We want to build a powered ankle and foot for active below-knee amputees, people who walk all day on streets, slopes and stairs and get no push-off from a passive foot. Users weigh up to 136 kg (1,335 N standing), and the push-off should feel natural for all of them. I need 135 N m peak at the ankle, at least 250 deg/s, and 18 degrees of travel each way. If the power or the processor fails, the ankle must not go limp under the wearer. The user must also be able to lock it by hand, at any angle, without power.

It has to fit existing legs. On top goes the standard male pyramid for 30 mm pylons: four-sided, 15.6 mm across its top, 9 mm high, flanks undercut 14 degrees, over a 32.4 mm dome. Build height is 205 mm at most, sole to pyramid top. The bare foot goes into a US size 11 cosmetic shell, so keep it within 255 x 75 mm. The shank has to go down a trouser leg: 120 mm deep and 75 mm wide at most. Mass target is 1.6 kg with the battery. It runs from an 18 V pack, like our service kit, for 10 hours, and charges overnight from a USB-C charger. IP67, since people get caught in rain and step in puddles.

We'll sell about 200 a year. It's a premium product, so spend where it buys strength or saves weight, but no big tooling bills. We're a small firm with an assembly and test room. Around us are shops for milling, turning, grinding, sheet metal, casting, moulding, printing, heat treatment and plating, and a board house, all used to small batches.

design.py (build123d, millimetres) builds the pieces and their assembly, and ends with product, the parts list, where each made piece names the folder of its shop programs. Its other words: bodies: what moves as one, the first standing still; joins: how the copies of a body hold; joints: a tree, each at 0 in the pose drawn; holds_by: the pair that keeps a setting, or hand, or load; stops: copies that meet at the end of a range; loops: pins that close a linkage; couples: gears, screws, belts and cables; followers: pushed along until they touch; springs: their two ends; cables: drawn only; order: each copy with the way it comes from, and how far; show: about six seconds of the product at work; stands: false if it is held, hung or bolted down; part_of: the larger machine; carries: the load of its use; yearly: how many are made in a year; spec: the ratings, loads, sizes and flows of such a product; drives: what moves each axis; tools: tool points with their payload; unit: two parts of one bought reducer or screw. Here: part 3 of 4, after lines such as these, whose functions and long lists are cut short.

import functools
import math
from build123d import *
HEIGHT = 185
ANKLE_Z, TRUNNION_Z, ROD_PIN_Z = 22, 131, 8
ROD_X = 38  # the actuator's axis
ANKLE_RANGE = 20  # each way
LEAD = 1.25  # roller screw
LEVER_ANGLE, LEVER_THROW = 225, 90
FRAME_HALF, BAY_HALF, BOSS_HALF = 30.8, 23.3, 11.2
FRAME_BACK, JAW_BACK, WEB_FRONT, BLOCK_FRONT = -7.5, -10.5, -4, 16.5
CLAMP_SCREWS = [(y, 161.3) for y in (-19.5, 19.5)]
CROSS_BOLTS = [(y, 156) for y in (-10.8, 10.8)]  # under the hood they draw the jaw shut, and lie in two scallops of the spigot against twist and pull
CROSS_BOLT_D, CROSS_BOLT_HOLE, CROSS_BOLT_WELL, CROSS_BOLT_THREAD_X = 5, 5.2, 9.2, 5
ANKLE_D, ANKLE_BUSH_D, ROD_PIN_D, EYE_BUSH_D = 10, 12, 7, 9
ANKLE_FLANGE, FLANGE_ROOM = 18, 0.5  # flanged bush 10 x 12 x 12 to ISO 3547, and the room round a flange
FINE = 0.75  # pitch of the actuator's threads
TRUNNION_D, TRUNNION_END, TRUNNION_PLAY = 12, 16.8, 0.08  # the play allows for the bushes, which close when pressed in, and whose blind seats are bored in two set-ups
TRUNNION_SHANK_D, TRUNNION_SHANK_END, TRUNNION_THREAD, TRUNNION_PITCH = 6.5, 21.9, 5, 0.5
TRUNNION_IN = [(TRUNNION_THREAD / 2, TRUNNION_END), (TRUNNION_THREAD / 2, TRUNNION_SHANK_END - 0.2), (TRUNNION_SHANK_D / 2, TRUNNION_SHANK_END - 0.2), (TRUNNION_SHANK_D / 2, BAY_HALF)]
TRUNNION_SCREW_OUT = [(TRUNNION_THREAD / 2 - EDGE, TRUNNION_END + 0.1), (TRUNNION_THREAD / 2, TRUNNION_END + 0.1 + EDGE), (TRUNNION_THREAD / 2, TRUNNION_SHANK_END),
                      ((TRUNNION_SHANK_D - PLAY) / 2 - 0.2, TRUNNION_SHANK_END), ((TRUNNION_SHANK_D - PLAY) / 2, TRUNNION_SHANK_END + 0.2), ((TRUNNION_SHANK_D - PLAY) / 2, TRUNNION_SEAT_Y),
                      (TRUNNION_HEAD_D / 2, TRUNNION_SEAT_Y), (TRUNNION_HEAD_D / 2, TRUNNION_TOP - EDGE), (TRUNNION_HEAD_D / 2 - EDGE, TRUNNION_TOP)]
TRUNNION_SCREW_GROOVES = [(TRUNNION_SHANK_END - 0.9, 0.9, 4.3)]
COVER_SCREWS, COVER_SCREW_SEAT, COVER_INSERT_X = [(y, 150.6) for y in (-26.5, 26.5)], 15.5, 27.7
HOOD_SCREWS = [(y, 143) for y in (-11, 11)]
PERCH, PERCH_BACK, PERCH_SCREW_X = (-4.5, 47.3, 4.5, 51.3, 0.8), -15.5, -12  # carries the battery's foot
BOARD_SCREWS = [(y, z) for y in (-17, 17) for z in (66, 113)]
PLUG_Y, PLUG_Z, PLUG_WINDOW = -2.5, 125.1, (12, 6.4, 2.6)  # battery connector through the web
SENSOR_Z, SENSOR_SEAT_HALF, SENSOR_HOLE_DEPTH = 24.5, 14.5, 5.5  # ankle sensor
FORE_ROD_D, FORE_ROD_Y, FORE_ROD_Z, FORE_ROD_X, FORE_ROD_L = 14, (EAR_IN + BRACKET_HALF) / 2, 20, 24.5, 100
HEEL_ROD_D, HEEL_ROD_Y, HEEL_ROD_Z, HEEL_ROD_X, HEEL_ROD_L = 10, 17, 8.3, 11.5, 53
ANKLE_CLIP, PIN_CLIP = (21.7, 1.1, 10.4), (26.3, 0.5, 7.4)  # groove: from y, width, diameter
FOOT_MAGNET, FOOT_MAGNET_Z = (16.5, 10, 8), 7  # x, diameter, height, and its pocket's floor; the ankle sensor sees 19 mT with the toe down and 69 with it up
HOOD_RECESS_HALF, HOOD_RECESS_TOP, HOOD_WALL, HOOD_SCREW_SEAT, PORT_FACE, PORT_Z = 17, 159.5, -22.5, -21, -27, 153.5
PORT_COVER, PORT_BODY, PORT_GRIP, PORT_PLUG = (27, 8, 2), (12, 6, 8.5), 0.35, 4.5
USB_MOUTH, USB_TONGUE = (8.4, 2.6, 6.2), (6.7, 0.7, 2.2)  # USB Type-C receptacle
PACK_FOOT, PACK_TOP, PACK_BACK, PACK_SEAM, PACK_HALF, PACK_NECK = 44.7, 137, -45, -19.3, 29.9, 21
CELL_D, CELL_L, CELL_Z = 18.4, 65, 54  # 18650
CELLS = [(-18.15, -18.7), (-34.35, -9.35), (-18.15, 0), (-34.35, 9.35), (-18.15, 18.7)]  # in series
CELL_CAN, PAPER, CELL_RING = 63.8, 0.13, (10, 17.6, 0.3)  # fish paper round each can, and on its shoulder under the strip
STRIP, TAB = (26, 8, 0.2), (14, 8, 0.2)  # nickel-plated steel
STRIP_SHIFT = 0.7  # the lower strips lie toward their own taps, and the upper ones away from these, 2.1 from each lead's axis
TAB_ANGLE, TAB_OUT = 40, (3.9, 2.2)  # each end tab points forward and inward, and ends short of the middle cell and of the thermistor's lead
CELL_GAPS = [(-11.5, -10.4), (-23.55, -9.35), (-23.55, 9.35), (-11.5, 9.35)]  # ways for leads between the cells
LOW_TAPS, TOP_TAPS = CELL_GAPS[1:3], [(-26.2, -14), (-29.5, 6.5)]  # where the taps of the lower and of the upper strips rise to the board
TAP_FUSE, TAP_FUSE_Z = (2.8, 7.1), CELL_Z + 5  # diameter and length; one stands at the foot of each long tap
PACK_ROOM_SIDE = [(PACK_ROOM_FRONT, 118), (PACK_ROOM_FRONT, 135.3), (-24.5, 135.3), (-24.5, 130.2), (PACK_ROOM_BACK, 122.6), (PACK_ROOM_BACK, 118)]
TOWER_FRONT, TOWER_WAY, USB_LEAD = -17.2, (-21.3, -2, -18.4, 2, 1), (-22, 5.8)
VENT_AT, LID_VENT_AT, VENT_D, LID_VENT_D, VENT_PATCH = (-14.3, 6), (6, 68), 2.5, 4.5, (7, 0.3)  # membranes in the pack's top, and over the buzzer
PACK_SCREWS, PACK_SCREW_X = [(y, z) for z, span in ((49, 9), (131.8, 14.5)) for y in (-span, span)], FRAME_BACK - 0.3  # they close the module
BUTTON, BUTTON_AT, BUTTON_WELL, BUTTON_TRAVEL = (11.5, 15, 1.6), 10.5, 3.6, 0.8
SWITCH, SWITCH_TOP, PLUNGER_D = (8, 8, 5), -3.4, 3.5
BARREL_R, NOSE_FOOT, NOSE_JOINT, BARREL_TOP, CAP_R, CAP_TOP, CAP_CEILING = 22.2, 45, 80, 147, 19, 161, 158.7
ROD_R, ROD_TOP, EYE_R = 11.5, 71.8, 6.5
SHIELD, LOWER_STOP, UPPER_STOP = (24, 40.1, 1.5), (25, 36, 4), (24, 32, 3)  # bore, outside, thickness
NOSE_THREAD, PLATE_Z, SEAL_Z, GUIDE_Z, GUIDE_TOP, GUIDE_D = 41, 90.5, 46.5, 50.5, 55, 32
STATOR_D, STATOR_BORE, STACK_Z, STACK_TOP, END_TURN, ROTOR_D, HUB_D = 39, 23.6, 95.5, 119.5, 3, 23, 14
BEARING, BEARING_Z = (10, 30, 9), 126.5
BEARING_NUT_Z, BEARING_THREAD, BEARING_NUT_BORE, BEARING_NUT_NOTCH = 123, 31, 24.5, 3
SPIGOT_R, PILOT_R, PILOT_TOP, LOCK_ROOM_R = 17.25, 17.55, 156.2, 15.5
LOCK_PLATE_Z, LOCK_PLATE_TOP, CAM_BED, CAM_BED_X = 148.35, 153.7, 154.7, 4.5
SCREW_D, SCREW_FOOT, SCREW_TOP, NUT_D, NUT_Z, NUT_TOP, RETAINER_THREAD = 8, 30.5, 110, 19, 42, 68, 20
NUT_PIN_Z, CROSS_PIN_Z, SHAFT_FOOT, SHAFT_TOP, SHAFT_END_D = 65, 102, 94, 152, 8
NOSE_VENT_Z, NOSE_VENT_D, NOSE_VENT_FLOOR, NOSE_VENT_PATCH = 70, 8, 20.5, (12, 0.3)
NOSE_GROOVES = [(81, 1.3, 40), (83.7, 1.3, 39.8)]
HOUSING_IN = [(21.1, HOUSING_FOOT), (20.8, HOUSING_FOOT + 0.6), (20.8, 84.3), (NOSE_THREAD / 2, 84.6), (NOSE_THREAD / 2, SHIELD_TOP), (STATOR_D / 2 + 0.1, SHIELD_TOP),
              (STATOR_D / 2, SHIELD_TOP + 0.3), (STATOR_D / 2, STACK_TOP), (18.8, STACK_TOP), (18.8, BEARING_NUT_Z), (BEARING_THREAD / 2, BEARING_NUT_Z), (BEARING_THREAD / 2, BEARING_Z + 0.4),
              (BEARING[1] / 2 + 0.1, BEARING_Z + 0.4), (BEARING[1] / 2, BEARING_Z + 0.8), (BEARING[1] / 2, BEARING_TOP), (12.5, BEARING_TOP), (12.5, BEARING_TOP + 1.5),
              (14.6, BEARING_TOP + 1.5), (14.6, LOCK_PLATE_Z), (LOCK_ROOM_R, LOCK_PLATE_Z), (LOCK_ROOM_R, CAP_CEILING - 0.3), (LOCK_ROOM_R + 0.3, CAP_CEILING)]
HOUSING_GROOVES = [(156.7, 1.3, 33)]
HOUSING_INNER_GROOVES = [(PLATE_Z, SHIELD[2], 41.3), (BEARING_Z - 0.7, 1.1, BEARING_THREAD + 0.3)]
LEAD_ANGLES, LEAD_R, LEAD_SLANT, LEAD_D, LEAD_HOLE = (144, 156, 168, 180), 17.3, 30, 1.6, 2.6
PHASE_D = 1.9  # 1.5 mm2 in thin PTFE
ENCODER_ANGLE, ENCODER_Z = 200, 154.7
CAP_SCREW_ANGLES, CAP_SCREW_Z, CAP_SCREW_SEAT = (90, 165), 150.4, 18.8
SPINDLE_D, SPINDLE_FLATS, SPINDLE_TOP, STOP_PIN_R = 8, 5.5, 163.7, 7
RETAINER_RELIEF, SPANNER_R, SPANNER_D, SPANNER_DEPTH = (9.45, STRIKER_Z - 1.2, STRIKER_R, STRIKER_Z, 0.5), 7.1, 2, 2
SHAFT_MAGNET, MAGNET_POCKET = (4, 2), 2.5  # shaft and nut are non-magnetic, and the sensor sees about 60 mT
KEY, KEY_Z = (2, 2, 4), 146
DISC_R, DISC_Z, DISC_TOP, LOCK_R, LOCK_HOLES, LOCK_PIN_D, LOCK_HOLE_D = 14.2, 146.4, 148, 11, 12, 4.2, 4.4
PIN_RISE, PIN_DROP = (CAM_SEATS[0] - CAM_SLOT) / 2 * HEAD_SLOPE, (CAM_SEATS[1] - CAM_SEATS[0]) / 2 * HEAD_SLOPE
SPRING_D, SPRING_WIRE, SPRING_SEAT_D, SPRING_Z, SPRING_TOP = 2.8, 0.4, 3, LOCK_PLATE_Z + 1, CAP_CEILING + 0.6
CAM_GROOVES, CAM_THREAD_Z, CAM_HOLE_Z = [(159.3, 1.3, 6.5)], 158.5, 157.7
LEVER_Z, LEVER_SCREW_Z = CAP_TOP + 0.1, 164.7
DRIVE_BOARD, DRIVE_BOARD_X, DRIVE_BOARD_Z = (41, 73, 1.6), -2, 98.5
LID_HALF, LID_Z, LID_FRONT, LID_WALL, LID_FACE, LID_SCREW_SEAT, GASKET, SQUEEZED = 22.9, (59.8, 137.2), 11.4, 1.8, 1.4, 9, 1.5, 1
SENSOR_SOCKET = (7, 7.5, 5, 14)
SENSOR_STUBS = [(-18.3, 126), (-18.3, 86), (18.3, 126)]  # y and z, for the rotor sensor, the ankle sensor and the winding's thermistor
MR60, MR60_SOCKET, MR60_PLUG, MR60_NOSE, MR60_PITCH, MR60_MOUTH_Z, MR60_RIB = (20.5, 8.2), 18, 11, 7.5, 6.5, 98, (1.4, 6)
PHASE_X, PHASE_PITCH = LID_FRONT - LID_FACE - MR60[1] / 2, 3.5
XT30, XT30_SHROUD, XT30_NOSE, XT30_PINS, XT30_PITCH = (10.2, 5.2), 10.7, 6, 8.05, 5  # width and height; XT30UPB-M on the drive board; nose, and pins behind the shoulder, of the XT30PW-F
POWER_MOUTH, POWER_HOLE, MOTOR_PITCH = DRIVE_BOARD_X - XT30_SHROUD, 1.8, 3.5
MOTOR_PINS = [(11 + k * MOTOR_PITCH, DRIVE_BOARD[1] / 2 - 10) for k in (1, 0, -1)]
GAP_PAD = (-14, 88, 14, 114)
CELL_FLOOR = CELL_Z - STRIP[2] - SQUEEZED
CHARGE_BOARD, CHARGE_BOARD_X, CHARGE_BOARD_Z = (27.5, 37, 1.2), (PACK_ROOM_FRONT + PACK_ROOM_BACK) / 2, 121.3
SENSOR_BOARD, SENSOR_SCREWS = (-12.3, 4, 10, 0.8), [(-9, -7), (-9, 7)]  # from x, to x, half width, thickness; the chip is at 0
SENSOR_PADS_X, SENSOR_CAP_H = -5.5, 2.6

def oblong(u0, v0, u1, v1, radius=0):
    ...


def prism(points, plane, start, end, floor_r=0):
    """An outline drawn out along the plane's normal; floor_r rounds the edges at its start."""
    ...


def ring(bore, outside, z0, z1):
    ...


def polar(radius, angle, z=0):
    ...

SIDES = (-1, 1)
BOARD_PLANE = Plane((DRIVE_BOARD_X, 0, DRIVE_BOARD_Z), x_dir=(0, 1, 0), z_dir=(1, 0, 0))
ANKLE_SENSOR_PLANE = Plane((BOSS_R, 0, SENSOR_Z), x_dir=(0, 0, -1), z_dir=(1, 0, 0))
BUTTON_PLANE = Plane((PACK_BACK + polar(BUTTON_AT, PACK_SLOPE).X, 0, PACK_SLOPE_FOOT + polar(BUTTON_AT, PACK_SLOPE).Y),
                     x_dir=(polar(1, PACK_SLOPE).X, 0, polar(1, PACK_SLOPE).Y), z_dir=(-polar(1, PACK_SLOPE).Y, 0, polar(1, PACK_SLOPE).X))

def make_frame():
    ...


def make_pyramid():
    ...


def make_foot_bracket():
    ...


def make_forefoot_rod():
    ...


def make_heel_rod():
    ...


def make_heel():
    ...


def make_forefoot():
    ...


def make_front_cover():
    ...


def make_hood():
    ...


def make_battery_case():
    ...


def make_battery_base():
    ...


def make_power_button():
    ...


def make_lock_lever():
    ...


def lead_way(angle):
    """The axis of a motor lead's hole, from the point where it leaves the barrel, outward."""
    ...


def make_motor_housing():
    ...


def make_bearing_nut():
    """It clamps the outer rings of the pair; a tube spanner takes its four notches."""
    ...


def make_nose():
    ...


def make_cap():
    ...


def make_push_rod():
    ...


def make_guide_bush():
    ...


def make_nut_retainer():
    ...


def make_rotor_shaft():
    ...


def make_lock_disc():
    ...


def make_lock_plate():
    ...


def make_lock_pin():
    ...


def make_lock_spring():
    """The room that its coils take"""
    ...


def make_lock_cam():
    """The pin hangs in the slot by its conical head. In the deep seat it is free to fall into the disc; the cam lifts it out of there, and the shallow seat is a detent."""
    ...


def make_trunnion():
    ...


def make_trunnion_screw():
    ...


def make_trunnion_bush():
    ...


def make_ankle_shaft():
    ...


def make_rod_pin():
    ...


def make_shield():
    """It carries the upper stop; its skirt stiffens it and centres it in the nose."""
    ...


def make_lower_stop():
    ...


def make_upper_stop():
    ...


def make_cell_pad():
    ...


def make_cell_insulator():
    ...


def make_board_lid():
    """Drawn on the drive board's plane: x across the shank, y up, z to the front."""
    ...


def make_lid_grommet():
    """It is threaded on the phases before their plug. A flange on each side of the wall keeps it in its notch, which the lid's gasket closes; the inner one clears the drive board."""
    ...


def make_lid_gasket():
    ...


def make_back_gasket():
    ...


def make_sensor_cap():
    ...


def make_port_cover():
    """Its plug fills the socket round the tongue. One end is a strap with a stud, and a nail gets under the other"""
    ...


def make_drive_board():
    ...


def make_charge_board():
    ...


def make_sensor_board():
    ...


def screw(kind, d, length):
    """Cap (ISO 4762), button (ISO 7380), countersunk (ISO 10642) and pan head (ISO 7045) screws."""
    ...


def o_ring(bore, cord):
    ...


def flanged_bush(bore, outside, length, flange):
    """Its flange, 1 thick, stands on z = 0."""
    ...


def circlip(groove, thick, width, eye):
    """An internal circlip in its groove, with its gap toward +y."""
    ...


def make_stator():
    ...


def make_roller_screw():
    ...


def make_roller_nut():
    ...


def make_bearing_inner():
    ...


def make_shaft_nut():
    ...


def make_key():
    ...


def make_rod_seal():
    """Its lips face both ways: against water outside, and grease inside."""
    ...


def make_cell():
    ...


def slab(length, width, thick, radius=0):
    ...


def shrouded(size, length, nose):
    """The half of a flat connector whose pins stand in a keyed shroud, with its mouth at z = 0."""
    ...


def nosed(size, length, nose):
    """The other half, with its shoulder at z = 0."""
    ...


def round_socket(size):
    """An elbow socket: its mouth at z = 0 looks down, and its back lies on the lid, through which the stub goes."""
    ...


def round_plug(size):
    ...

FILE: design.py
def mouth_of(stub, size):
    """Where a round socket's mouth is."""
    (y, z), (d, length, _, _) = stub, size
    return Vector(LID_FRONT + d / 2 + 0.1, y, z + d / 2 - length)


def make_usb_socket():
    width, height, depth = PORT_BODY
    with BuildPart() as port:
        add(prism(oblong(-width / 2, -height / 2, width / 2, height / 2, 1), Plane.XY, 0, depth))
        with BuildSketch():
            SlotOverall(*USB_MOUTH[:2])
        extrude(amount=USB_MOUTH[2], mode=Mode.SUBTRACT)
        across, thick, start = USB_TONGUE
        add(prism(oblong(-across / 2, -thick / 2, across / 2, thick / 2), Plane.XY, start, depth))
    return port.part


def make_switch():
    with BuildPart() as switch:
        add(prism(oblong(-SWITCH[0] / 2, -SWITCH[1] / 2, SWITCH[0] / 2, SWITCH[1] / 2), Plane.XY, SWITCH_TOP - SWITCH[2], SWITCH_TOP))
        add(ring(0, PLUNGER_D + 0.1, SWITCH_TOP - 2 - BUTTON_TRAVEL, 0), mode=Mode.SUBTRACT)
    return switch.part


def at(point, z_dir=(0, 0, 1), x_dir=None):
    return Plane(point, x_dir=x_dir, z_dir=z_dir).location


def across(a, b, z):
    """Midway between two points of the plan, with x from one to the other."""
    return at(((a[0] + b[0]) / 2, (a[1] + b[1]) / 2, z), x_dir=(b[0] - a[0], b[1] - a[1], 0))


FORWARD, BACKWARD, UP, DOWN = (1, 0, 0), (-1, 0, 0), (0, 0, 1), (0, 0, -1)
AXIS = Location((ROD_X, 0, 0))
BOARD_FACE, CELL_TOP, CHARGE_TOP = DRIVE_BOARD_X + DRIVE_BOARD[2], CELL_Z + CELL_L, CHARGE_BOARD_Z + CHARGE_BOARD[2]
SENSOR_MOUTHS = [mouth_of(stub, SENSOR_SOCKET) for stub in SENSOR_STUBS]
PLUS_LEAD, SWITCH_LEAD, THERMISTOR_Z = (-13.5, 14.8), (-16.3, 8.3), 100
SENSOR_HOLES = [(-17, 32.3), (-17.5, -5.5), (18.7, 31)]  # where the sockets' wires enter the drive board


if __name__ == "__main__":
    lever_place = AXIS * Rot(0, 0, LEVER_ANGLE)
    power_place, port_place = at((POWER_MOUTH, PLUG_Y, PLUG_Z), FORWARD, (0, 1, 0)), at((PORT_FACE, 0, PORT_Z), FORWARD, (0, 1, 0))
    motor_place = at((PHASE_X, 0, MR60_MOUTH_Z), UP, (0, 1, 0))
    trunnion_places = [at((ROD_X, 0, TRUNNION_Z), (0, s, 0), UP) for s in SIDES]
    winding_place, *phase_places = [AXIS * at(way.position - way.direction * 4.5, way.direction) for way in map(lead_way, LEAD_ANGLES)]
    bush_places = [winding_place, AXIS * at(polar(LOCK_ROOM_R + 0.1, ENCODER_ANGLE, ENCODER_Z), polar(1, ENCODER_ANGLE))]
    cell_places = [at((x, y, CELL_TOP), DOWN) if k % 2 else at((x, y, CELL_Z)) for k, (x, y) in enumerate(CELLS)]
    sensor_board, cell = make_sensor_board(), make_cell()
    assembly = Compound(children=[
        Location() * make_foot_bracket(),  # Foot bracket-1
        Location() * make_heel(),  # Heel-1
        Location() * make_forefoot(),  # Forefoot-1
        *[at((FORE_ROD_X + FORE_ROD_L / 2, s * FORE_ROD_Y, FORE_ROD_Z), FORWARD) * make_forefoot_rod() for s in SIDES],  # Forefoot rod
        *[at((HEEL_ROD_X - HEEL_ROD_L / 2, s * HEEL_ROD_Y, HEEL_ROD_Z), BACKWARD) * make_heel_rod() for s in SIDES],  # Heel rod
        at((FOOT_MAGNET[0], 0, FOOT_MAGNET_Z)) * ring(0, FOOT_MAGNET[1], 0, FOOT_MAGNET[2]),  # Foot magnet-1
        at((0, 0, ANKLE_Z), (0, 1, 0)) * make_ankle_shaft(),  # Ankle shaft-1
        at((ROD_X, 0, ROD_PIN_Z), (0, 1, 0)) * make_rod_pin(),  # Rod pin-1
        *[at((0, s * (ANKLE_CLIP[0] + 0.05), ANKLE_Z), (0, s, 0), (-s, 0, 0)) * circlip(ANKLE_CLIP[2], 1, 1.2, 1.3) for s in SIDES],  # Ankle circlip
        *[at((ROD_X, s * (PIN_CLIP[0] + 0.05), ROD_PIN_Z), (0, s, 0), (s, 0, 0)) * circlip(PIN_CLIP[2], 0.4, 0.9, 1) for s in SIDES],  # Pin circlip

        Location() * make_frame(),  # Frame-1
        Location() * make_pyramid(),  # Pyramid-1
        *[at((JAW_BACK, y, z), BACKWARD) * screw("cap", CROSS_BOLT_D, 25) for y, z in CROSS_BOLTS],  # Cross bolt
        *[at((JAW_BACK, y, z), BACKWARD) * ring(3.2, 7, 0, 0.5) for y, z in CLAMP_SCREWS],  # Clamp washer
        *[at((JAW_BACK - 0.5, y, z), BACKWARD) * screw("cap", 3, 16) for y, z in CLAMP_SCREWS],  # Clamp screw
        *[at((0, s * BOSS_HALF, ANKLE_Z), (0, s, 0)) * flanged_bush(ANKLE_D, ANKLE_BUSH_D, 12, ANKLE_FLANGE) for s in SIDES],  # Ankle bush
        *[place * make_trunnion() for place in trunnion_places],  # Trunnion
        *[place * make_trunnion_screw() for place in trunnion_places],  # Trunnion screw
        Location() * make_front_cover(),  # Front cover-1
        *[at((COVER_INSERT_X, y, z), BACKWARD) * ring(2.5, 3.5, -4, 0) for y, z in COVER_SCREWS],  # Cover insert
        *[at((COVER_SCREW_SEAT, y, z), BACKWARD) * screw("cap", 2.5, 16) for y, z in COVER_SCREWS],  # Cover screw
        Location() * make_hood(),  # Hood-1
        *[at((HOOD_SCREW_SEAT, y, z), BACKWARD) * screw("button", 3, 16) for y, z in HOOD_SCREWS],  # Hood screw
        port_place * make_port_cover(),  # Port cover-1

        BOARD_PLANE.location * make_drive_board(),  # Drive board-1
        *[at((WEB_FRONT, y, z), FORWARD) * ring(2.7, 5.1, 0, DRIVE_BOARD_X - WEB_FRONT) for y, z in BOARD_SCREWS],  # Board spacer
        at((WEB_FRONT, 0, 0), FORWARD, (0, 1, 0)) * prism(oblong(*GAP_PAD), Plane.XY, 0, DRIVE_BOARD_X - WEB_FRONT),  # Gap pad-1
        at((WEB_FRONT, 0, DRIVE_BOARD_Z), FORWARD, (0, 1, 0)) * make_lid_gasket(),  # Lid gasket-1
        BOARD_PLANE.location * make_board_lid(),  # Board lid-1
        *[at((LID_SCREW_SEAT, y, z), FORWARD) * screw("button", 2.5, 16) for y, z in BOARD_SCREWS],  # Lid screw
        Pos(0, 0, LID_Z[0]) * make_lid_grommet(),  # Lid grommet-1
        power_place * shrouded(XT30, XT30_SHROUD, XT30_NOSE),  # Battery plug-1
        motor_place * shrouded(MR60, MR60_SOCKET, MR60_NOSE),  # Motor socket-1
        motor_place * nosed(MR60, MR60_PLUG, MR60_NOSE),  # Motor plug-1
        *[Pos(mouth) * round_socket(SENSOR_SOCKET) for mouth in SENSOR_MOUTHS],  # Sensor socket
        *[Pos(mouth) * round_plug(SENSOR_SOCKET) for mouth in SENSOR_MOUTHS],  # Sensor plug
        ANKLE_SENSOR_PLANE.location * sensor_board,  # Sensor board-1
        ANKLE_SENSOR_PLANE.location * make_sensor_cap(),  # Sensor cap-1
        *[ANKLE_SENSOR_PLANE.location * Pos(x, y, SENSOR_BOARD[3]) * screw("pan", 2, 5) for x, y in SENSOR_SCREWS],  # Sensor screw

        Location() * make_battery_case(),  # Battery case-1
        Location() * make_battery_base(),  # Battery base-1
        *[at((PACK_SEAM, y, z), FORWARD) * ring(3, 4, -4, 0) for y, z in PACK_SCREWS],  # Battery insert
        *[at((PACK_SCREW_X, y, z), FORWARD) * screw("countersunk", 3, 16) for y, z in PACK_SCREWS],  # Battery screw
        at((PERCH_SCREW_X, 0, PACK_FOOT), DOWN) * screw("countersunk", 3, 6),  # Perch screw-1
        *[place * ring(0, VENT_PATCH[0], 0, VENT_PATCH[1]) for place in (at((*VENT_AT, PACK_ROOM_SIDE[1][1]), DOWN), at((LID_FRONT - LID_FACE, *LID_VENT_AT), BACKWARD))],  # Vent
        port_place * make_usb_socket(),  # USB socket-1
        Plane.YZ.offset(FRAME_BACK + SQUEEZED - GASKET).location * make_back_gasket(),  # Back gasket-1
        *[place * cell for place in cell_places],  # Cell
        *[place * ring(CELL_D, CELL_D + 2 * PAPER, 0.5, CELL_L - 0.5) for place in cell_places],  # Cell sleeve
        *[place * ring(*CELL_RING[:2], CELL_CAN, CELL_CAN + CELL_RING[2]) for place in cell_places],  # Cell ring
        *[across(CELLS[k], CELLS[k + 1], CELL_Z - STRIP[2] if k % 2 else CELL_TOP) * Pos(0, (-1) ** k * STRIP_SHIFT) * slab(*STRIP, 3.9) for k in range(4)],  # Cell strip
        Location((*CELLS[0], CELL_Z - TAB[2]), TAB_ANGLE) * Pos(TAB_OUT[0], 0) * slab(*TAB, 3.9),  # End tab-1
        Location((*CELLS[4], CELL_TOP), -TAB_ANGLE) * Pos(TAB_OUT[1], 0) * slab(*TAB, 3.9),  # End tab-2
        *[Pos(*tap, TAP_FUSE_Z) * ring(0, TAP_FUSE[0], 0, TAP_FUSE[1]) for tap in LOW_TAPS],  # Tap fuse
        Pos(0, 0, CELL_FLOOR) * make_cell_pad(),  # Cell pad-1
        Pos(0, 0, CELL_TOP + STRIP[2]) * make_cell_insulator(),  # Cell insulator-1
        at((*CELL_GAPS[3], THERMISTOR_Z)) * ring(0, 4.2, -6, 0),  # Thermistor-1
        at((CHARGE_BOARD_X, 0, CHARGE_BOARD_Z)) * make_charge_board(),  # Charge board-1
        power_place * nosed(XT30, XT30_PINS, XT30_NOSE),  # Battery socket-1
        BUTTON_PLANE.location * make_switch(),  # Power switch-1
        BUTTON_PLANE.location * ring(0, PLUNGER_D, SWITCH_TOP - 2, -1.5),  # Switch plunger-1
        BUTTON_PLANE.location * make_power_button(),  # Power button-1

        AXIS * make_motor_housing(),  # Motor housing-1
        AXIS * make_nose(),  # Nose-1
        AXIS * make_cap(),  # Cap-1
        AXIS * make_stator(),  # Stator-1
        *[AXIS * Pos(0, 0, BEARING_Z + k * BEARING[2]) * ring(23.6, BEARING[1], 0, BEARING[2]) for k in (0, 1)],  # Bearing outer ring
        AXIS * make_bearing_nut(),  # Bearing nut-1
        *[place * make_trunnion_bush() for place in trunnion_places],  # Trunnion bush
        *[at((ROD_X, s * NOSE_VENT_FLOOR, NOSE_VENT_Z), (0, s, 0)) * ring(0, NOSE_VENT_PATCH[0], 0, NOSE_VENT_PATCH[1]) for s in SIDES],  # Nose vent
        AXIS * make_shield(),  # Shield-1
        AXIS * Pos(0, 0, GUIDE_TOP) * make_lower_stop(),  # Lower stop-1
        AXIS * Pos(0, 0, PLATE_Z - UPPER_STOP[2]) * make_upper_stop(),  # Upper stop-1
        AXIS * make_guide_bush(),  # Guide bush-1
        AXIS * Pos(0, 0, SEAL_Z) * make_rod_seal(),  # Rod seal-1
        AXIS * Pos(0, 0, NOSE_GROOVES[0][0] + 0.65) * o_ring(40, 1),  # Nose O-ring-1
        AXIS * Pos(0, 0, HOUSING_GROOVES[0][0] + 0.65) * o_ring(33, 1),  # Cap O-ring-1
        *[place * ring(LEAD_D, LEAD_HOLE + 0.2, 0, 2) for place in bush_places],  # Lead grommet
        *[place * ring(PHASE_D, LEAD_HOLE + 0.2, 0, 2) for place in phase_places],  # Phase grommet
        AXIS * make_lock_plate(),  # Lock plate-1
        at((ROD_X, 0, LOCK_PLATE_TOP + SENSOR_BOARD[3]), DOWN, FORWARD) * sensor_board,  # Sensor board-2
        *[Pos(ROD_X + x, y, LOCK_PLATE_TOP + SENSOR_BOARD[3]) * screw("pan", 2, 5) for x, y in SENSOR_SCREWS],  # Sensor screw
        *[AXIS * at(polar(CAP_SCREW_SEAT, a, CAP_SCREW_Z), polar(1, a)) * screw("pan", 2, 8) for a in CAP_SCREW_ANGLES],  # Cap screw
        Pos(ROD_X + STOP_PIN_R, 0, CAP_CEILING + 0.1) * ring(0, 2, 0, 4),  # Stop pin-1
        AXIS * Pos(LOCK_R, 0, SPRING_Z) * make_lock_spring(),  # Lock spring-1
        AXIS * Pos(LOCK_R, 0, 0) * make_lock_pin(),  # Lock pin-1
        lever_place * make_lock_cam(),  # Lock cam-1
        lever_place * Pos(0, 0, CAM_GROOVES[0][0] + 0.65) * o_ring(6.5, 1),  # Spindle O-ring-1
        lever_place * make_lock_lever(),  # Lock lever-1
        lever_place * Pos(0, 0, LEVER_SCREW_Z) * screw("button", 2.5, 5),  # Lever screw-1

        AXIS * make_rotor_shaft(),  # Rotor shaft-1
        AXIS * ring(HUB_D, ROTOR_D, STACK_Z, STACK_TOP),  # Rotor-1
        *[AXIS * Pos(0, 0, BEARING_Z + k * BEARING[2]) * make_bearing_inner() for k in (0, 1)],  # Bearing inner ring
        AXIS * make_roller_screw(),  # Roller screw-1
        at((ROD_X, -6, CROSS_PIN_Z), (0, 1, 0)) * ring(0, 3, 0, 12),  # Cross pin-1
        AXIS * Pos(SHAFT_END_D / 2 - 1.2, 0, KEY_Z) * make_key(),  # Key-1
        AXIS * make_lock_disc(),  # Lock disc-1
        AXIS * Pos(0, 0, DISC_TOP) * make_shaft_nut(),  # Shaft nut-1
        AXIS * Pos(0, 0, SHAFT_TOP - MAGNET_POCKET) * ring(0, SHAFT_MAGNET[0], 0, SHAFT_MAGNET[1]),  # Rotor magnet-1

        AXIS * make_push_rod(),  # Push rod-1
        AXIS * make_roller_nut(),  # Roller nut-1
        AXIS * make_nut_retainer(),  # Nut retainer-1
        at((ROD_X, -11.3, NUT_PIN_Z), (0, 1, 0)) * ring(0, 2.5, 0, 4),  # Nut pin-1
        *[at((ROD_X, s * BOSS_HALF, ROD_PIN_Z), (0, s, 0)) * flanged_bush(ROD_PIN_D, EYE_BUSH_D, 10, 13) for s in SIDES],  # Eye bush
    ])


def made(name, material, finish, **more):
    return {name: {"folder": name.lower().replace(" ", "_"), "material": material, "finish": finish, **more}}


def bought(name, what, finish=None, **more):
    return {name: {"bought": what, **({"finish": finish} if finish else {}), **more}}


def thread(male, d, pitch, start, end):
    return {"male": male, "d": d, "pitch": pitch, "from": list(start), "to": list(end)}


def copies(name, *numbers):
    return [f"{name}-{n}" for n in numbers or (1,)]


def put(what, way=None, travel=30, **more):
    return {"put": what if isinstance(what, list) else [what], **({"from": list(way), "travel": travel} if way else {}), **more}


def each_side(name, travel, **more):
    return [put(f"{name}-{n}", (0, side, 0), travel, **more) for n, side in zip((1, 2), SIDES)]


def cable(d, colour, *points):
    return {"d": d, "finish": f"{colour} plastic", "through": [[body, list(point), list(way)] for body, point, way in points]}


def riser(d, colour, place, start):
    """A straight lead from a cell's strip up to the charge board."""
    return cable(d, colour, ("shank", (*place, start), UP), ("shank", (*place, CHARGE_BOARD_Z), UP))


def long_tap(k):
    """From a lower strip to its fuse, and from there between the cells and through the insulator to the charge board."""
    (x, y), middle = LOW_TAPS[k], (Vector(CELLS[2 * k + 1]) + Vector(CELLS[2 * k + 2])) / 2
    foot = Vector(x, y) + (middle - Vector(x, y)).normalized() * 1.3
    return [cable(0.8, "blue", ("shank", (foot.X, foot.Y, CELL_Z), UP), ("shank", (x, y, TAP_FUSE_Z), UP)), riser(1, "blue", (x, y), TAP_FUSE_Z + TAP_FUSE[1])]


def out_of_barrel(angle):
    """A lead's way from the winding until it stands upright beside the barrel."""
    centre, way = Vector(ROD_X, 0, 0), lead_way(angle)
    return [("actuator", centre + way.position - way.direction * 10.4, way.direction), ("actuator", centre + way.position, way.direction),
            ("actuator", centre + polar(BARREL_R + 1.5, angle, way.position.Z + 5.5), UP)]


def half_turn(start, end, way):
    """A loop from a point to another of the same height, over or under the line between them."""
    start, end = Vector(start), Vector(end)
    return [("shank", (start + end) / 2 + Vector(way) * (end - start).length / 2, end - start), ("shank", end, -Vector(way))]


def phase_lead(k, angle):
    """Down the lid's front, and up through its grommet to the plug; it is long enough for the actuator to lie clear of the frame while the lid is screwed on."""
    rise, x, y, low = out_of_barrel(angle), LID_FRONT + 1.1, 13.2 - (PHASE_D + 0.2) * k, LID_Z[0] - 4
    top, side = rise[-1][1], 1 - k
    return cable(PHASE_D, "black", *rise, *half_turn(top, (x, top.Y - 7 * PHASE_D, top.Z), UP), ("shank", (x, y, 85), DOWN), ("shank", (x, y, low), DOWN),
                 *half_turn((x, y, low), (PHASE_X, side * PHASE_PITCH, low), DOWN), ("shank", (PHASE_X, side * PHASE_PITCH, LID_Z[0] + 4), UP),
                 ("shank", (PHASE_X, side * MR60_PITCH, MR60_MOUTH_Z - MR60_PLUG), UP))


def to_upper_plug(mouth):
    """Down the corner between barrel and cheek, and up into a sensor plug."""
    corner = (23.8, math.copysign(21.5, mouth.Y))
    return [("shank", (*corner, 122), DOWN), ("shank", (*corner, 99), DOWN), *half_turn((*corner, 99), (mouth.X, mouth.Y, 99), DOWN), ("shank", mouth - Vector(0, 0, SENSOR_SOCKET[3]), UP)]


def winding_lead(angle):
    rise = out_of_barrel(angle)
    return cable(LEAD_D, "black", *rise, *half_turn(rise[-1][1], (25.5, 21.5, rise[-1][1].Z), UP), *to_upper_plug(SENSOR_MOUTHS[2]))


def switch_lead(colour, aside):
    """One pair of the power switch's wires, for its contact or its LED, in a loop that lets it be plugged in."""
    x, y = SWITCH_LEAD[0], SWITCH_LEAD[1] + aside
    return cable(1.1, colour, ("shank", BUTTON_PLANE.from_local_coords((0, aside, SWITCH_TOP - SWITCH[2])), -BUTTON_PLANE.z_dir), ("shank", (-26.5, 3 + aside, 125.5), (1, 0.6, 0.4)),
                 ("shank", (x - 4, y, 132.5), FORWARD), ("shank", (x, y, CHARGE_TOP + 6), DOWN), ("shank", (x, y, CHARGE_TOP), DOWN))


def phase_pigtail(k, hole):
    """A wire of the motor's socket, soldered into the drive board; its bow lets the lid be tilted to reach the plug."""
    return cable(PHASE_D, "black", ("shank", (PHASE_X, (1 - k) * MR60_PITCH, MR60_MOUTH_Z + MR60_SOCKET), UP), ("shank", (PHASE_X + 2, 9.5 - 5.5 * k, 123 + k / 2), (0, 2, 1)),
                 ("shank", (BOARD_FACE, hole[0], hole[1] + DRIVE_BOARD_Z), BACKWARD))


def sensor_pigtail(stub, bight, hole):
    """A sensor socket's ribbon, soldered into the drive board, with a bight for the same."""
    start, end = Vector(LID_FRONT - LID_FACE, *stub), Vector(BOARD_FACE, hole[0], hole[1] + DRIVE_BOARD_Z)
    return cable(0.6, "grey", ("shank", start, BACKWARD), ("shank", (PHASE_X - 1, *bight), end - start), ("shank", end, BACKWARD))


ALUMINIUM, ANODISED, NYLON = "aluminium 7075-T6", "#3a3a3d anodised aluminium", "#27272a plastic"
MOTOR = "frameless brushless motor 39 x 30, 18 V 280 W, 0.015 N m/A, 0.045 ohm, 0.285 N m steady, 0.87 N m peak, with a thermistor in the winding"
THRUST_BEARING, ROLLER_SCREW = "angular contact ball bearing 7200 B, 10 x 30 x 9, 40 degrees, for paired mounting", "planetary roller screw 8 x 1.25, nut 19 x 26, 14 kN static"
POWER_SWITCH = "sealed latching push switch 8 x 8, 30 V 0.1 A, with LED and a lead to a JST SH plug"
MOTOR_CONNECTOR, SENSOR_CONNECTOR = "connector MR60, 3 poles, 30 A steady 60 A peak", "latching round connector 7, IP67, 6 poles, 1 A, solder cups"
RATIO = 2 * math.pi * ROD_X / LEAD  # rotor turns to one of the ankle, upright
MOTOR_STEADY, MOTOR_PEAK, MOTOR_RPM, EFFICIENCY = 0.285, 0.87, 9550, 0.81
ACTUATOR_TOP = (ROD_X, 0, CAP_TOP)

product = {
    "name": "Powered prosthetic ankle",
    "yearly": 200,
    "pieces": {
        **made("Foot bracket", ALUMINIUM, ANODISED),
        **made("Heel", "PA12", NYLON),
        **made("Forefoot", "PA12", NYLON),
        **made("Forefoot rod", "stainless steel 420", "blackened steel"),
        **made("Heel rod", "stainless steel 420", "blackened steel"),
        **bought("Foot magnet", "MAGNET 10x8"),  # N42, coated with epoxy
        **made("Ankle shaft", "stainless steel 420", "blackened steel"),
        **made("Rod pin", "stainless steel 420", "blackened steel"),
        **bought("Ankle circlip", "internal circlip DIN 472 10 x 1, stainless", "blackened steel", material="stainless spring steel 301", flexible=True),
        **bought("Pin circlip", "internal circlip 7 x 0.4, stainless", "blackened steel", material="stainless spring steel 301", flexible=True),
        **made("Frame", ALUMINIUM, ANODISED),
        **made("Pyramid", "stainless steel 420", "stainless steel"),  # hardened to 42 HRC: 135 N m gives 540 MPa in the solid neck, half its yield, if the dome takes none of it
        **bought("Cross bolt", "ISO4762 M5x25", "stainless steel", material="stainless steel 316"),  # A4-80, drawn up to 7 kN each
        **bought("Clamp washer", "ISO7089 M3", "stainless steel", material="stainless steel 316"),
        **bought("Clamp screw", "ISO4762 M3x16", "stainless steel", material="stainless steel 316"),
        **bought("Ankle bush", "flanged PTFE-lined bush 10 x 12 x 12, flange 18", "black plastic", material="phosphor bronze", grams=4),
        **made("Trunnion", "stainless steel 420", "blackened steel", threads=[thread(False, TRUNNION_THREAD, TRUNNION_PITCH, (0, 0, TRUNNION_IN[1][1]), (0, 0, TRUNNION_END))]),

        **made("Trunnion screw", "stainless steel 420", "blackened steel",
               threads=[thread(True, TRUNNION_THREAD, TRUNNION_PITCH, (0, 0, TRUNNION_SCREW_OUT[0][1]), (0, 0, TRUNNION_SCREW_GROOVES[0][0]))]),
        **made("Front cover", "PA12", NYLON),
        **bought("Cover insert", "INSERT M2.5x4"),
        **bought("Cover screw", "ISO4762 M2.5x16", "stainless steel", material="stainless steel 316"),
        **made("Hood", "PA12", NYLON),
        **bought("Hood screw", "ISO7380 M3x16", "blackened steel", material="stainless steel 316"),
        **bought("USB socket", "sealed USB Type-C socket with lead, 5 V 3 A", "black plastic", material="PBT-GF30", grams=2),
        **made("Port cover", "silicone", "#27272a rubber"),
        **made("Drive board", "FR4", "green plastic"),
        **bought("Board spacer", "solder-on spacer 2.7 x 5.1 x 2", "zinc steel", material="mild steel S235"),
        **bought("Gap pad", "thermal gap pad 28 x 26 x 2, 3 W/mK", "blue rubber", material="silicone", grams=4),
        **made("Lid gasket", "foam", "black rubber"),
        **made("Board lid", "PA12", NYLON),
        **made("Lid grommet", "silicone", "black rubber"),
        **bought("Lid screw", "ISO7380 M2.5x16", "stainless steel", material="stainless steel 316"),
        **bought("Battery plug", "connector XT30, 15 A steady 30 A peak", "yellow plastic", material="PA6", grams=1),
        **bought("Battery socket", "connector XT30, 15 A steady 30 A peak", "yellow plastic", material="PA6", grams=1),
        **bought("Motor socket", MOTOR_CONNECTOR, "yellow plastic", material="PA6", grams=4),
        **bought("Motor plug", MOTOR_CONNECTOR, "yellow plastic", material="PA6", grams=4),
        **bought("Sensor socket", SENSOR_CONNECTOR, "black plastic", material="PA6", grams=0.8),
        **bought("Sensor plug", SENSOR_CONNECTOR, "black plastic", material="PA6", grams=1),
        **made("Sensor board", "FR4", "black plastic"),
        **made("Sensor cap", "PA12", NYLON),
        **bought("Sensor screw", "ISO7045 M2x5", "blackened steel", material="stainless steel 316"),
        **made("Battery case", "PA12", NYLON),
        **made("Battery base", "PA12", NYLON),
        **bought("Battery insert", "INSERT M3x4"),
        **bought("Battery screw", "ISO10642 M3x16", "stainless steel", material="stainless steel 316"),
        **bought("Perch screw", "ISO10642 M3x6", "blackened steel", material="stainless steel 316"),
        **bought("Vent", "vent membrane on a self-adhesive polyester ring 7, IP67", "white plastic", material="PET"),
        **made("Back gasket", "foam", "black rubber"),
        **bought("Cell", "lithium-ion cell 18650 in a steel can, 3.6 V 2.5 Ah 35 A", "#2f7d5b paint", material="steel DC01", grams=46),
        **bought("Cell sleeve", "self-adhesive fish paper 0.13, 18650 sleeve", "#5b7f6a paint", material="card", flexible=True),
        **bought("Cell ring", "self-adhesive fish paper 0.3, 18650 terminal ring", "#5b7f6a paint", material="card"),
        **bought("Cell strip", "nickel-plated battery strip 8 x 0.2 x 26", "nickel", material="steel DC01"),
        **bought("End tab", "nickel-plated battery strip 8 x 0.2 x 14", "nickel", material="steel DC01"),
        **bought("Tap fuse", "axial fuse 2.8 x 7.1, 1 A 125 V fast, breaks 300 A, with sleeved leads", "green plastic", material="PBT-GF30", grams=0.2),
        **made("Cell pad", "foam", "black rubber"),
        **made("Cell insulator", "PC V0", "black plastic"),
        **bought("Thermistor", "NTC thermistor 10k with lead", "black plastic", material="PBT-GF30", grams=0.3),
        **made("Charge board", "FR4", "green plastic"),
        **bought("Power switch", POWER_SWITCH, "black plastic", material="PA6", grams=1),
        **bought("Switch plunger", POWER_SWITCH, "black plastic", material="PA6", grams=0.1),
        **made("Power button", "PA12", "white plastic"),
        **made("Motor housing", ALUMINIUM, "#2c2c2f anodised aluminium", threads=[thread(False, NOSE_THREAD, FINE, (0, 0, HOUSING_IN[3][1]), (0, 0, HOUSING_INNER_GROOVES[0][0])),
                                                                                  thread(False, BEARING_THREAD, FINE, (0, 0, BEARING_NUT_Z), (0, 0, HOUSING_INNER_GROOVES[1][0]))]),
        **made("Nose", ALUMINIUM, "#2c2c2f anodised aluminium", threads=[thread(True, NOSE_THREAD, FINE, (0, 0, PLATE_Z), (0, 0, sum(NOSE_GROOVES[1][:2])))]),
        **made("Cap", ALUMINIUM, "#2c2c2f anodised aluminium"),
        **bought("Stator", MOTOR, "copper", material="electrical steel M270-35A", grams=145),
        **bought("Rotor", MOTOR, "nickel", material="electrical steel M270-35A", grams=46),
        **bought("Bearing outer ring", THRUST_BEARING, "steel", material="bearing steel 100Cr6", grams=16),
        **bought("Bearing inner ring", THRUST_BEARING, "steel", material="bearing steel 100Cr6", grams=14),
        **made("Bearing nut", ALUMINIUM, "aluminium", threads=[thread(True, BEARING_THREAD, FINE, (0, 0, BEARING_Z), (0, 0, BEARING_NUT_Z))]),
        **made("Trunnion bush", "phosphor bronze", "bronze"),
        **bought("Nose vent", "vent membrane on a self-adhesive polyester ring 12, IP67, 8 open, water entry 0.5 bar", "black plastic", material="PET"),
        **made("Shield", "alloy steel 42CrMo4", "steel"),  # it and the nut retainer are tempered to 34 HRC: they carry the wearer on the upper stop
        # both stops are polyurethane rubber of 95 Shore A
        **made("Lower stop", "rubber", "#c9a24a rubber"),
        **made("Upper stop", "rubber", "#c9a24a rubber"),
        **made("Guide bush", "acetal (POM)", "white plastic"),
        **bought("Rod seal", "double-acting rod seal 23 x 29 x 3.8", "blue rubber", material="rubber NBR"),
        **bought("Nose O-ring", "ORING 40x1", material="rubber NBR"),
        **bought("Cap O-ring", "ORING 33x1", material="rubber NBR"),
        **bought("Spindle O-ring", "ORING 6.5x1", material="rubber NBR"),
        **bought("Lead grommet", "silicone wire seal grommet 1.6 x 2.8", "black rubber", material="silicone"),
        **bought("Phase grommet", "silicone wire seal grommet 1.9 x 2.8", "black rubber", material="silicone"),
        **made("Lock plate", ALUMINIUM, "aluminium"),
        **bought("Cap screw", "ISO7045 M2x8", "blackened steel", material="stainless steel 316"),
        **bought("Stop pin", "ISO2338 2x4", material="stainless steel 316"),
        **made("Lock spring", "stainless steel 304", "stainless steel"),
        **made("Lock pin", "stainless steel 420", "steel"),
        **made("Lock cam", "brass C360", "brass"),
        **made("Lock lever", "PA12", NYLON),
        **bought("Lever screw", "ISO7380 M2.5x5", "blackened steel", material="stainless steel 316"),
        **made("Rotor shaft", "stainless steel 316", "stainless steel", threads=[thread(True, SHAFT_END_D, FINE, (0, 0, SHAFT_TOP), (0, 0, DISC_TOP - 0.8))]),
        # the screw's lead, its plain end with its cross hole, and the nut's pin hole, are made to order by their maker
        **bought("Roller screw", ROLLER_SCREW, "steel", material="bearing steel 100Cr6", grams=29),
        **bought("Roller nut", ROLLER_SCREW, "steel", material="bearing steel 100Cr6", grams=40),
        **bought("Cross pin", "hardened dowel pin ISO 8734 3 x 12", "steel", material="bearing steel 100Cr6"),
        **bought("Key", "parallel key DIN 6885 A 2 x 2 x 4", "steel", material="steel C45"),
        **made("Lock disc", "alloy steel 42CrMo4", "steel"),
        **bought("Shaft nut", "ISO4035 M8x0.75", "brass", material="brass C360"),
        **bought("Rotor magnet", "MAGNET 4x2"),  # magnetised across its diameter
        **made("Push rod", ALUMINIUM, "polished nickel", threads=[thread(False, RETAINER_THREAD, FINE, (0, 0, ROD_TOP), (0, 0, NUT_TOP))]),
        **made("Nut retainer", "alloy steel 42CrMo4", "steel", threads=[thread(True, RETAINER_THREAD, FINE, (0, 0, NUT_TOP), (0, 0, RETAINER_RELIEF[1]))]),
        **bought("Nut pin", "ISO2338 2.5x4"),
        **bought("Eye bush", "flanged PTFE-lined bush 7 x 9 x 10", "black plastic", material="phosphor bronze", grams=2),
    },
    "bodies": {
        "foot": ["Foot bracket-1", "Heel-1", "Forefoot-1", "Foot magnet-1", "Ankle shaft-1", "Rod pin-1",
                 *[c for name in ("Forefoot rod", "Heel rod", "Ankle circlip", "Pin circlip") for c in copies(name, 1, 2)]],
        "shank": [*[f"{name}-1" for name in ("Frame", "Pyramid", "Lid grommet", "Front cover", "Hood", "USB socket", "Port cover", "Drive board", "Gap pad", "Lid gasket", "Board lid", "Battery plug",
                                             "Motor socket", "Motor plug", "Sensor board", "Sensor cap", "Battery case", "Battery base", "Back gasket", "Thermistor",
                                             "Perch screw", "Cell pad", "Cell insulator", "Charge board", "Battery socket", "Power switch")],
                  *[c for name in ("Cross bolt", "Clamp washer", "Clamp screw", "Ankle bush", "Trunnion", "Trunnion screw", "Cover insert", "Cover screw", "Hood screw", "Sensor screw",
                                   "End tab", "Tap fuse", "Vent") for c in copies(name, 1, 2)],
                  *[c for name in ("Sensor socket", "Sensor plug") for c in copies(name, 1, 2, 3)],
                  *[c for name in ("Board spacer", "Lid screw", "Battery insert", "Battery screw", "Cell strip") for c in copies(name, 1, 2, 3, 4)],
                  *[c for name in ("Cell", "Cell sleeve", "Cell ring") for c in copies(name, 1, 2, 3, 4, 5)]],
        "actuator": [*[f"{name}-1" for name in ("Motor housing", "Nose", "Cap", "Stator", "Bearing nut", "Shield", "Guide bush", "Rod seal", "Nose O-ring", "Cap O-ring",
                                                "Lower stop", "Upper stop", "Lock plate", "Stop pin", "Lock spring")],
                     *[c for name in ("Bearing outer ring", "Trunnion bush", "Nose vent", "Cap screw") for c in copies(name, 1, 2)],
                     *copies("Lead grommet", 1, 2), *copies("Phase grommet", 1, 2, 3), "Sensor board-2", *copies("Sensor screw", 3, 4)],
        "rotor": ["Rotor shaft-1", "Rotor-1", *copies("Bearing inner ring", 1, 2), "Roller screw-1", "Cross pin-1", "Key-1", "Lock disc-1", "Shaft nut-1", "Rotor magnet-1"],
        "rod": ["Push rod-1", "Roller nut-1", "Nut retainer-1", "Nut pin-1", *copies("Eye bush", 1, 2)],
        "lever": ["Lock cam-1", "Spindle O-ring-1", "Lock lever-1", "Lever screw-1"],
        "lock pin": ["Lock pin-1"],
        "button": ["Switch plunger-1", "Power button-1"],
    },
    "joins": [
        # the rods are pressed into the bracket's bored sockets, wet with retaining compound; epoxy in heel and forefoot, and brushed over the rods' bare length to keep water from their roots
        *[[rod, seat, how] for n in (1, 2) for rod, end in ((f"Forefoot rod-{n}", "Forefoot-1"), (f"Heel rod-{n}", "Heel-1")) for seat, how in (("Foot bracket-1", "press"), (end, "glue"))],
        *[[bush, seat, "press"] for name, seat in (("Ankle bush", "Frame-1"), ("Trunnion bush", "Motor housing-1"), ("Eye bush", "Push rod-1")) for bush in copies(name, 1, 2)],
        # the inserts are knurled, and are melted into the nylon
        *[[insert, "Front cover-1", "press"] for insert in copies("Cover insert", 1, 2)], *[[insert, "Battery case-1", "press"] for insert in copies("Battery insert", 1, 2, 3, 4)],
        *[[part, "Drive board-1", "solder"] for part in (*copies("Board spacer", 1, 2, 3, 4), "Battery plug-1")],
        # the sockets are bonded in the lid with epoxy; silicone seals the screws' heads
        *[[part, "Board lid-1", "glue"] for part in ("Motor socket-1", *copies("Sensor socket", 1, 2, 3), *copies("Lid screw", 1, 2, 3, 4))],
        # thread sealant closes their holes, which lie below the cap's O-ring
        *[[part, "Motor housing-1", "glue"] for part in copies("Cap screw", 1, 2)],
        # threadlocker that a key undoes; the nose and the other screws take it too
        *[[part, seat, "glue"] for part, seat in (("Trunnion screw-1", "Trunnion-1"), ("Trunnion screw-2", "Trunnion-2"), ("Shaft nut-1", "Rotor shaft-1"), ("Nut retainer-1", "Push rod-1"),
                                                  ("Bearing nut-1", "Motor housing-1"), ("Cross bolt-1", "Frame-1"), ("Cross bolt-2", "Frame-1"))],
        ["Cell insulator-1", "Cell strip-3", "glue"], ["Back gasket-1", "Frame-1", "glue"], ["Gap pad-1", "Frame-1", "glue"], ["Vent-1", "Battery base-1", "glue"], ["Vent-2", "Board lid-1", "glue"],  # self-adhesive
        *[[vent, "Nose-1", "glue"] for vent in copies("Nose vent", 1, 2)], ["Tap fuse-1", "Cell sleeve-2", "glue"], ["Tap fuse-2", "Cell sleeve-4", "glue"],
        *[[f"{name}-{n}", f"Cell-{n}", "glue"] for name in ("Cell sleeve", "Cell ring") for n in (1, 2, 3, 4, 5)],
        ["Battery base-1", "Battery case-1", "glue"],  # silicone sealant all round the seam, which a knife opens
        *[[f"Cell strip-{n}", f"Cell-{n + k}", "weld"] for n in (1, 2, 3, 4) for k in (0, 1)],
        ["End tab-1", "Cell-1", "weld"], ["End tab-2", "Cell-5", "weld"], ["Thermistor-1", "Cell sleeve-3", "glue"], ["Battery socket-1", "Charge board-1", "solder"],
        ["Rod pin-1", "Foot bracket-1", "press"], ["Foot magnet-1", "Foot bracket-1", "glue"], ["Pyramid-1", "Frame-1", "clamp"], ["USB socket-1", "Battery case-1", "glue"],
        ["Port cover-1", "USB socket-1", "press"], ["Port cover-1", "Hood-1", "snap"],
        ["Sensor cap-1", "Sensor board-1", "glue"],  # the cap is filled with silicone, which pots the ankle sensor
        ["Power switch-1", "Battery case-1", "glue"], ["Power button-1", "Switch plunger-1", "glue"],
        ["Guide bush-1", "Nose-1", "press"], ["Lower stop-1", "Nose-1", "glue"],  # the stop lies over the bush, and keeps it in
        ["Stator-1", "Motor housing-1", "glue"], ["Upper stop-1", "Shield-1", "glue"], ["Stop pin-1", "Cap-1", "press"],
        *[[grommet, "Motor housing-1", "press"] for grommet in copies("Lead grommet", 1, 2) + copies("Phase grommet", 1, 2, 3)],
        ["Roller screw-1", "Rotor shaft-1", "glue"],  # retaining compound, with the screw on its socket's floor; the cross pin has play in the screw and is a safeguard
        ["Rotor-1", "Rotor shaft-1", "glue"], ["Cross pin-1", "Rotor shaft-1", "press"], ["Rotor magnet-1", "Rotor shaft-1", "glue"], ["Nut pin-1", "Push rod-1", "press"],
    ],
    "joints": [
        {"name": "ankle", "type": "hinge", "on": "foot", "moves": "shank", "at": [0, 0, ANKLE_Z], "axis": [0, 1, 0], "range": [-ANKLE_RANGE, ANKLE_RANGE]},
        {"name": "trunnion", "type": "hinge", "on": "shank", "moves": "actuator", "at": [ROD_X, 0, TRUNNION_Z], "axis": [0, 1, 0]},
        {"name": "stroke", "type": "slide", "on": "actuator", "moves": "rod", "at": [ROD_X, 0, (GUIDE_Z + GUIDE_TOP) / 2], "axis": [0, 0, -1], "range": [-14, 13]},
        {"name": "rotor", "type": "hinge", "on": "actuator", "moves": "rotor", "at": [ROD_X, 0, BEARING_Z + BEARING[2]], "axis": [0, 0, 1]},
        # The lever can be set with the ankle anywhere: the spring drops the pin into the next hole of the disc, within a quarter of a degree of the ankle.
        # Turned back, the cam draws the pin out under load. The O-ring's drag and the pin's two seats hold the lever at each end.
        {"name": "lock", "type": "hinge", "on": "actuator", "moves": "lever", "at": list(ACTUATOR_TOP), "axis": [0, 0, -1], "range": [0, LEVER_THROW], "holds_by": ["Spindle O-ring-1", "Cap-1"]},
        {"name": "lock pin", "type": "slide", "on": "actuator", "moves": "lock pin", "at": [ROD_X + LOCK_R, 0, LOCK_PLATE_TOP - 2], "axis": [0, 0, 1], "range": [-PIN_DROP - 0.05, PIN_RISE + 0.05]},
        {"name": "power", "type": "slide", "on": "shank", "moves": "button", "at": list(BUTTON_PLANE.from_local_coords((0, 0, SWITCH_TOP))), "axis": list(-BUTTON_PLANE.z_dir),
         "range": [0, BUTTON_TRAVEL], "holds_by": ["Power switch-1", "Switch plunger-1"]},
    ],
    "stops": [{"joint": "lock", "at": end, "between": ["Lock lever-1", "Stop pin-1"]} for end in (0, LEVER_THROW)],
    "loops": [{"between": ["rod", "foot"], "at": [ROD_X, 0, ROD_PIN_Z], "axis": [0, 1, 0]}],
    "couples": [{"follows": "rotor", "drive": "stroke", "ratio": 360 / LEAD, "between": ["Roller screw-1", "Roller nut-1"], "unit": True}],
    "followers": [{"joint": "lock pin", "between": ["Lock pin-1", "Lock cam-1"], "toward": -1}],
    "springs": [{"copy": "Lock spring-1", "from": ["lock pin", [ROD_X + LOCK_R, 0, SPRING_Z]], "to": ["actuator", [ROD_X + LOCK_R, 0, SPRING_TOP]]}],
    # torque and speed are those with the shank upright; the rod's arm grows from 32 with the toe down to 40 with it up, where push-off starts
    "drives": [{"joint": "ankle", "by": ["Stator-1", "Rotor-1"], "rated": round(MOTOR_STEADY * RATIO * EFFICIENCY), "peak": round(MOTOR_PEAK * RATIO * EFFICIENCY),
                "speed": round(6 * MOTOR_RPM / RATIO)}],
    "tools": [{"on": "Pyramid-1", "at": [0, 0, HEIGHT], "payload_kg": 136}],
    # Rails: pack, 18 V (15 to 21) from five cells, 30 A for 0.2 s at push-off, through the charge board's 35 A fuse, protection and power switch and the XT30 to the drive
    #   board's 30 A fuse; 3.3 V 0.5 A from the drive board's step-down converter; USB, 5 V, from the port to the charger, which takes 0.47 A, or 1.5 or 2.5 A where the source
    #   offers it, and gives the pack 0.45 A at most, up to 21 V. The XT30 is wired as its poles are marked.
    # Motor: the drive board's three half bridges, 58 A at peak and 19 A steady, by the MR60 under the lid and three leads of 1.5 mm2 in thin PTFE.
    # Heat: the barrel sheds some 2.5 K/W, to the air and through trunnions and frame. The winding's thermistor has its own lead and
    #   sealed connector; by it the controller eases off push-off before the barrel passes 60 C, and the brake's switches, which need no current from the pack, damp the stance.
    # Brake: three more switches short the phases unless a watchdog, fed by the control loop, holds them off, and need no supply but the turning motor's. So the ankle is damped, to some
    #   30 degrees a second under the wearer, when the power fails, the processor stops, or braking lifts the bus over 23 V. The lock has no lead.
    # Buzzer: its own oscillator and reserve sound it when the watchdog lapses or the power goes, and the processor calls it for a low pack or a hot motor.
    # Rotor sensor and ankle sensor: SPI and 3.3 V from the drive board, each by a six-core lead and a sealed connector. The inertial sensor is on the drive board.
    # Power button: it works the power switch, which lies in the drive's leg alone and is held open while USB is in. So the pack charges when off, and the drive is dead while it does.
    #   The button's LED shows charging. Cell taps and thermistor go to the protection chip; the two long taps have a fuse at the cell.
    "cables": [
        winding_lead(LEAD_ANGLES[0]), *[phase_lead(k, angle) for k, angle in enumerate(LEAD_ANGLES[1:])],
        *[phase_pigtail(k, pin) for k, pin in enumerate(MOTOR_PINS)], *map(sensor_pigtail, SENSOR_STUBS, ((-7, 126), (-8.5, 85), (7, 131)), SENSOR_HOLES),
        cable(LEAD_D, "black", ("actuator", Vector(ROD_X, 0, 0) + polar(7, ENCODER_ANGLE, ENCODER_Z + 0.6), polar(1, ENCODER_ANGLE)),
              ("actuator", Vector(ROD_X, 0, 0) + polar(PILOT_R, ENCODER_ANGLE, ENCODER_Z), polar(1, ENCODER_ANGLE)), ("actuator", (18.2, -10.8, ENCODER_Z), (0, -1, 0)),
              ("actuator", (18.2, -16, ENCODER_Z - 5.2), DOWN), *to_upper_plug(SENSOR_MOUTHS[0])),
        cable(LEAD_D, "black", ("shank", SENSOR_MOUTHS[1] - Vector(0, 0, SENSOR_SOCKET[3]), DOWN), ("shank", (10.2, -9, 53), (-0.3, 1, -1)), ("shank", (10.2, 0, 40), DOWN),
              ("shank", (10.2, 0, SENSOR_Z - SENSOR_PADS_X), DOWN)),
        cable(2, "black", ("shank", (-19.8, 0, PORT_Z - PORT_BODY[1] / 2), DOWN), ("shank", (-19.8, 0, PACK_TOP - 1.5), DOWN), ("shank", (*USB_LEAD, CHARGE_TOP), DOWN)),
        switch_lead("red", -0.7), switch_lead("black", 0.7),
        riser(2, "black", CELL_GAPS[0], CELL_Z), riser(2, "red", PLUS_LEAD, CELL_TOP + TAB[2]), riser(1, "white", CELL_GAPS[3], THERMISTOR_Z),
        *long_tap(0), *long_tap(1), *[riser(1, "blue", tap, CELL_TOP + STRIP[2]) for tap in TOP_TAPS],
    ],
    "order": [
        {"group": "spindle", "steps": [
            put("Push rod-1"), put(["Roller nut-1", "Roller screw-1"], UP, 60), put("Nut pin-1", (0, -1, 0), 8), put("Nut retainer-1", UP, 50), put("Rotor shaft-1", UP, 25),
            put("Cross pin-1", (0, -1, 0), 20), put("Rotor-1", UP, 60), put("Key-1", FORWARD, 8), put("Rotor magnet-1", UP, 6)]},
        {"group": "nose", "steps": [put("Nose-1"), put("Rod seal-1", UP, 50), put("Guide bush-1", UP, 45), put("Lower stop-1", UP, 40), put("Nose O-ring-1", UP, 15),
                                    *each_side("Nose vent", 8)]},
        {"group": "shield", "steps": [put("Shield-1"), put("Upper stop-1", DOWN, 8)]},
        {"group": "cam", "steps": [put("Lock cam-1"), put("Spindle O-ring-1", UP, 8)]},
        {"group": "cap", "steps": [put("Cap-1"), put("Stop pin-1", UP, 8)]},
        {"group": "actuator", "steps": [
            put("Motor housing-1"), *each_side("Trunnion bush", 12), put(["Bearing outer ring-2", "Bearing inner ring-2"], DOWN, 70), put(["Bearing outer ring-1", "Bearing inner ring-1"], DOWN, 70),
            put("Bearing nut-1", DOWN, 55), put("Stator-1", DOWN, 50), *[put(grommet, lead_way(angle).direction, 10) for grommet, angle in zip(["Lead grommet-1", *copies("Phase grommet", 1, 2, 3)], LEAD_ANGLES)],
            put("@shield", DOWN, 20), put("@spindle", DOWN, 80), put("Lock disc-1", UP, 25), put("Shaft nut-1", UP, 20), put("@nose", DOWN, 95), *each_side("Eye bush", 15),
            put("Lock plate-1", UP, 20), put("Sensor board-2", UP, 15), put(copies("Sensor screw", 3, 4), UP, 15), put("Lead grommet-2", polar(1, ENCODER_ANGLE), 8),
            put("@cam", UP, 10), put("Lock pin-1", UP, 20), put("Lock spring-1", UP, 15), put("Cap O-ring-1", UP, 8),
            put("@cap", UP, 20), *[put(f"Cap screw-{n}", polar(1, a), 12) for n, a in zip((1, 2), CAP_SCREW_ANGLES)], *each_side("Trunnion", 12)]},
        *[{"group": f"cell {n}", "steps": [put(f"Cell-{n}"), put(f"Cell ring-{n}", UP if n % 2 else DOWN, 5), put(f"Cell sleeve-{n}", UP, 70)]} for n in (1, 2, 3, 4, 5)],
        {"group": "charger", "steps": [put("Charge board-1"), put("Battery socket-1", UP, 10)]},
        # cells and charge board are wired together on the bench, and the switch is plugged in once they are in the case
        {"group": "cells", "steps": [
            put("@cell 1"), *[put(f"@cell {n}", UP, 70) for n in (2, 3, 4, 5)], put(["Cell strip-1", "Cell strip-3", "End tab-2"], UP, 5), put(copies("Tap fuse", 1, 2), DOWN, 15),
            put(["Cell strip-2", "Cell strip-4", "End tab-1"], DOWN, 5), put("Thermistor-1", FORWARD, 10), put("Cell insulator-1", UP, 5), put("Cell pad-1", DOWN, 5), put("@charger", UP, 10)]},
        {"group": "base", "steps": [put("Battery base-1"), put("Vent-1", BACKWARD, 12)]},
        {"group": "battery", "steps": [
            put("Battery case-1"), put(copies("Battery insert", 1, 2, 3, 4), FORWARD, 10), put(["Power switch-1", "Switch plunger-1"], BUTTON_PLANE.z_dir, 15),
            put("Power button-1", BUTTON_PLANE.z_dir, 10), put("@cells", FORWARD, 35), put("USB socket-1", FORWARD, 12), put("@base", FORWARD, 20),
            put(copies("Battery screw", 1, 2, 3, 4), FORWARD, 20)]},
        {"group": "lid", "steps": [put("Board lid-1"), put("Vent-2", BACKWARD, 15), put(copies("Sensor socket", 1, 2, 3), FORWARD, 10), put("Motor socket-1", BACKWARD, 20),
                                   put("Motor plug-1", path=[[0, 0, -MR60_NOSE - 1], [-20, 0, 0]]), put("Lid grommet-1", BACKWARD, 15)]},
        {"group": "controller", "steps": [put("Drive board-1"), put([*copies("Board spacer", 1, 2, 3, 4), "Battery plug-1"], BACKWARD, 15), put("@lid", FORWARD, 20)]},
        {"group": "cover", "steps": [put("Front cover-1"), put(copies("Cover insert", 1, 2), BACKWARD, 20)]},
        {"group": "foot", "steps": [
            put("Foot bracket-1"), put("Foot magnet-1", UP, 25), put(copies("Forefoot rod", 1, 2), FORWARD, 30), put(copies("Heel rod", 1, 2), BACKWARD, 25),
            put("Forefoot-1", FORWARD, 85), put("Heel-1", BACKWARD, 40)]},
        put("Frame-1"), *each_side("Ankle bush", 25), put("Pyramid-1", UP, 35), put(copies("Cross bolt", 1, 2), BACKWARD, 40), put(copies("Clamp washer", 1, 2), BACKWARD, 12),
        put(copies("Clamp screw", 1, 2), BACKWARD, 25), put("Gap pad-1", FORWARD, 55), put("Lid gasket-1", FORWARD, 55), put("@controller", FORWARD, 65),
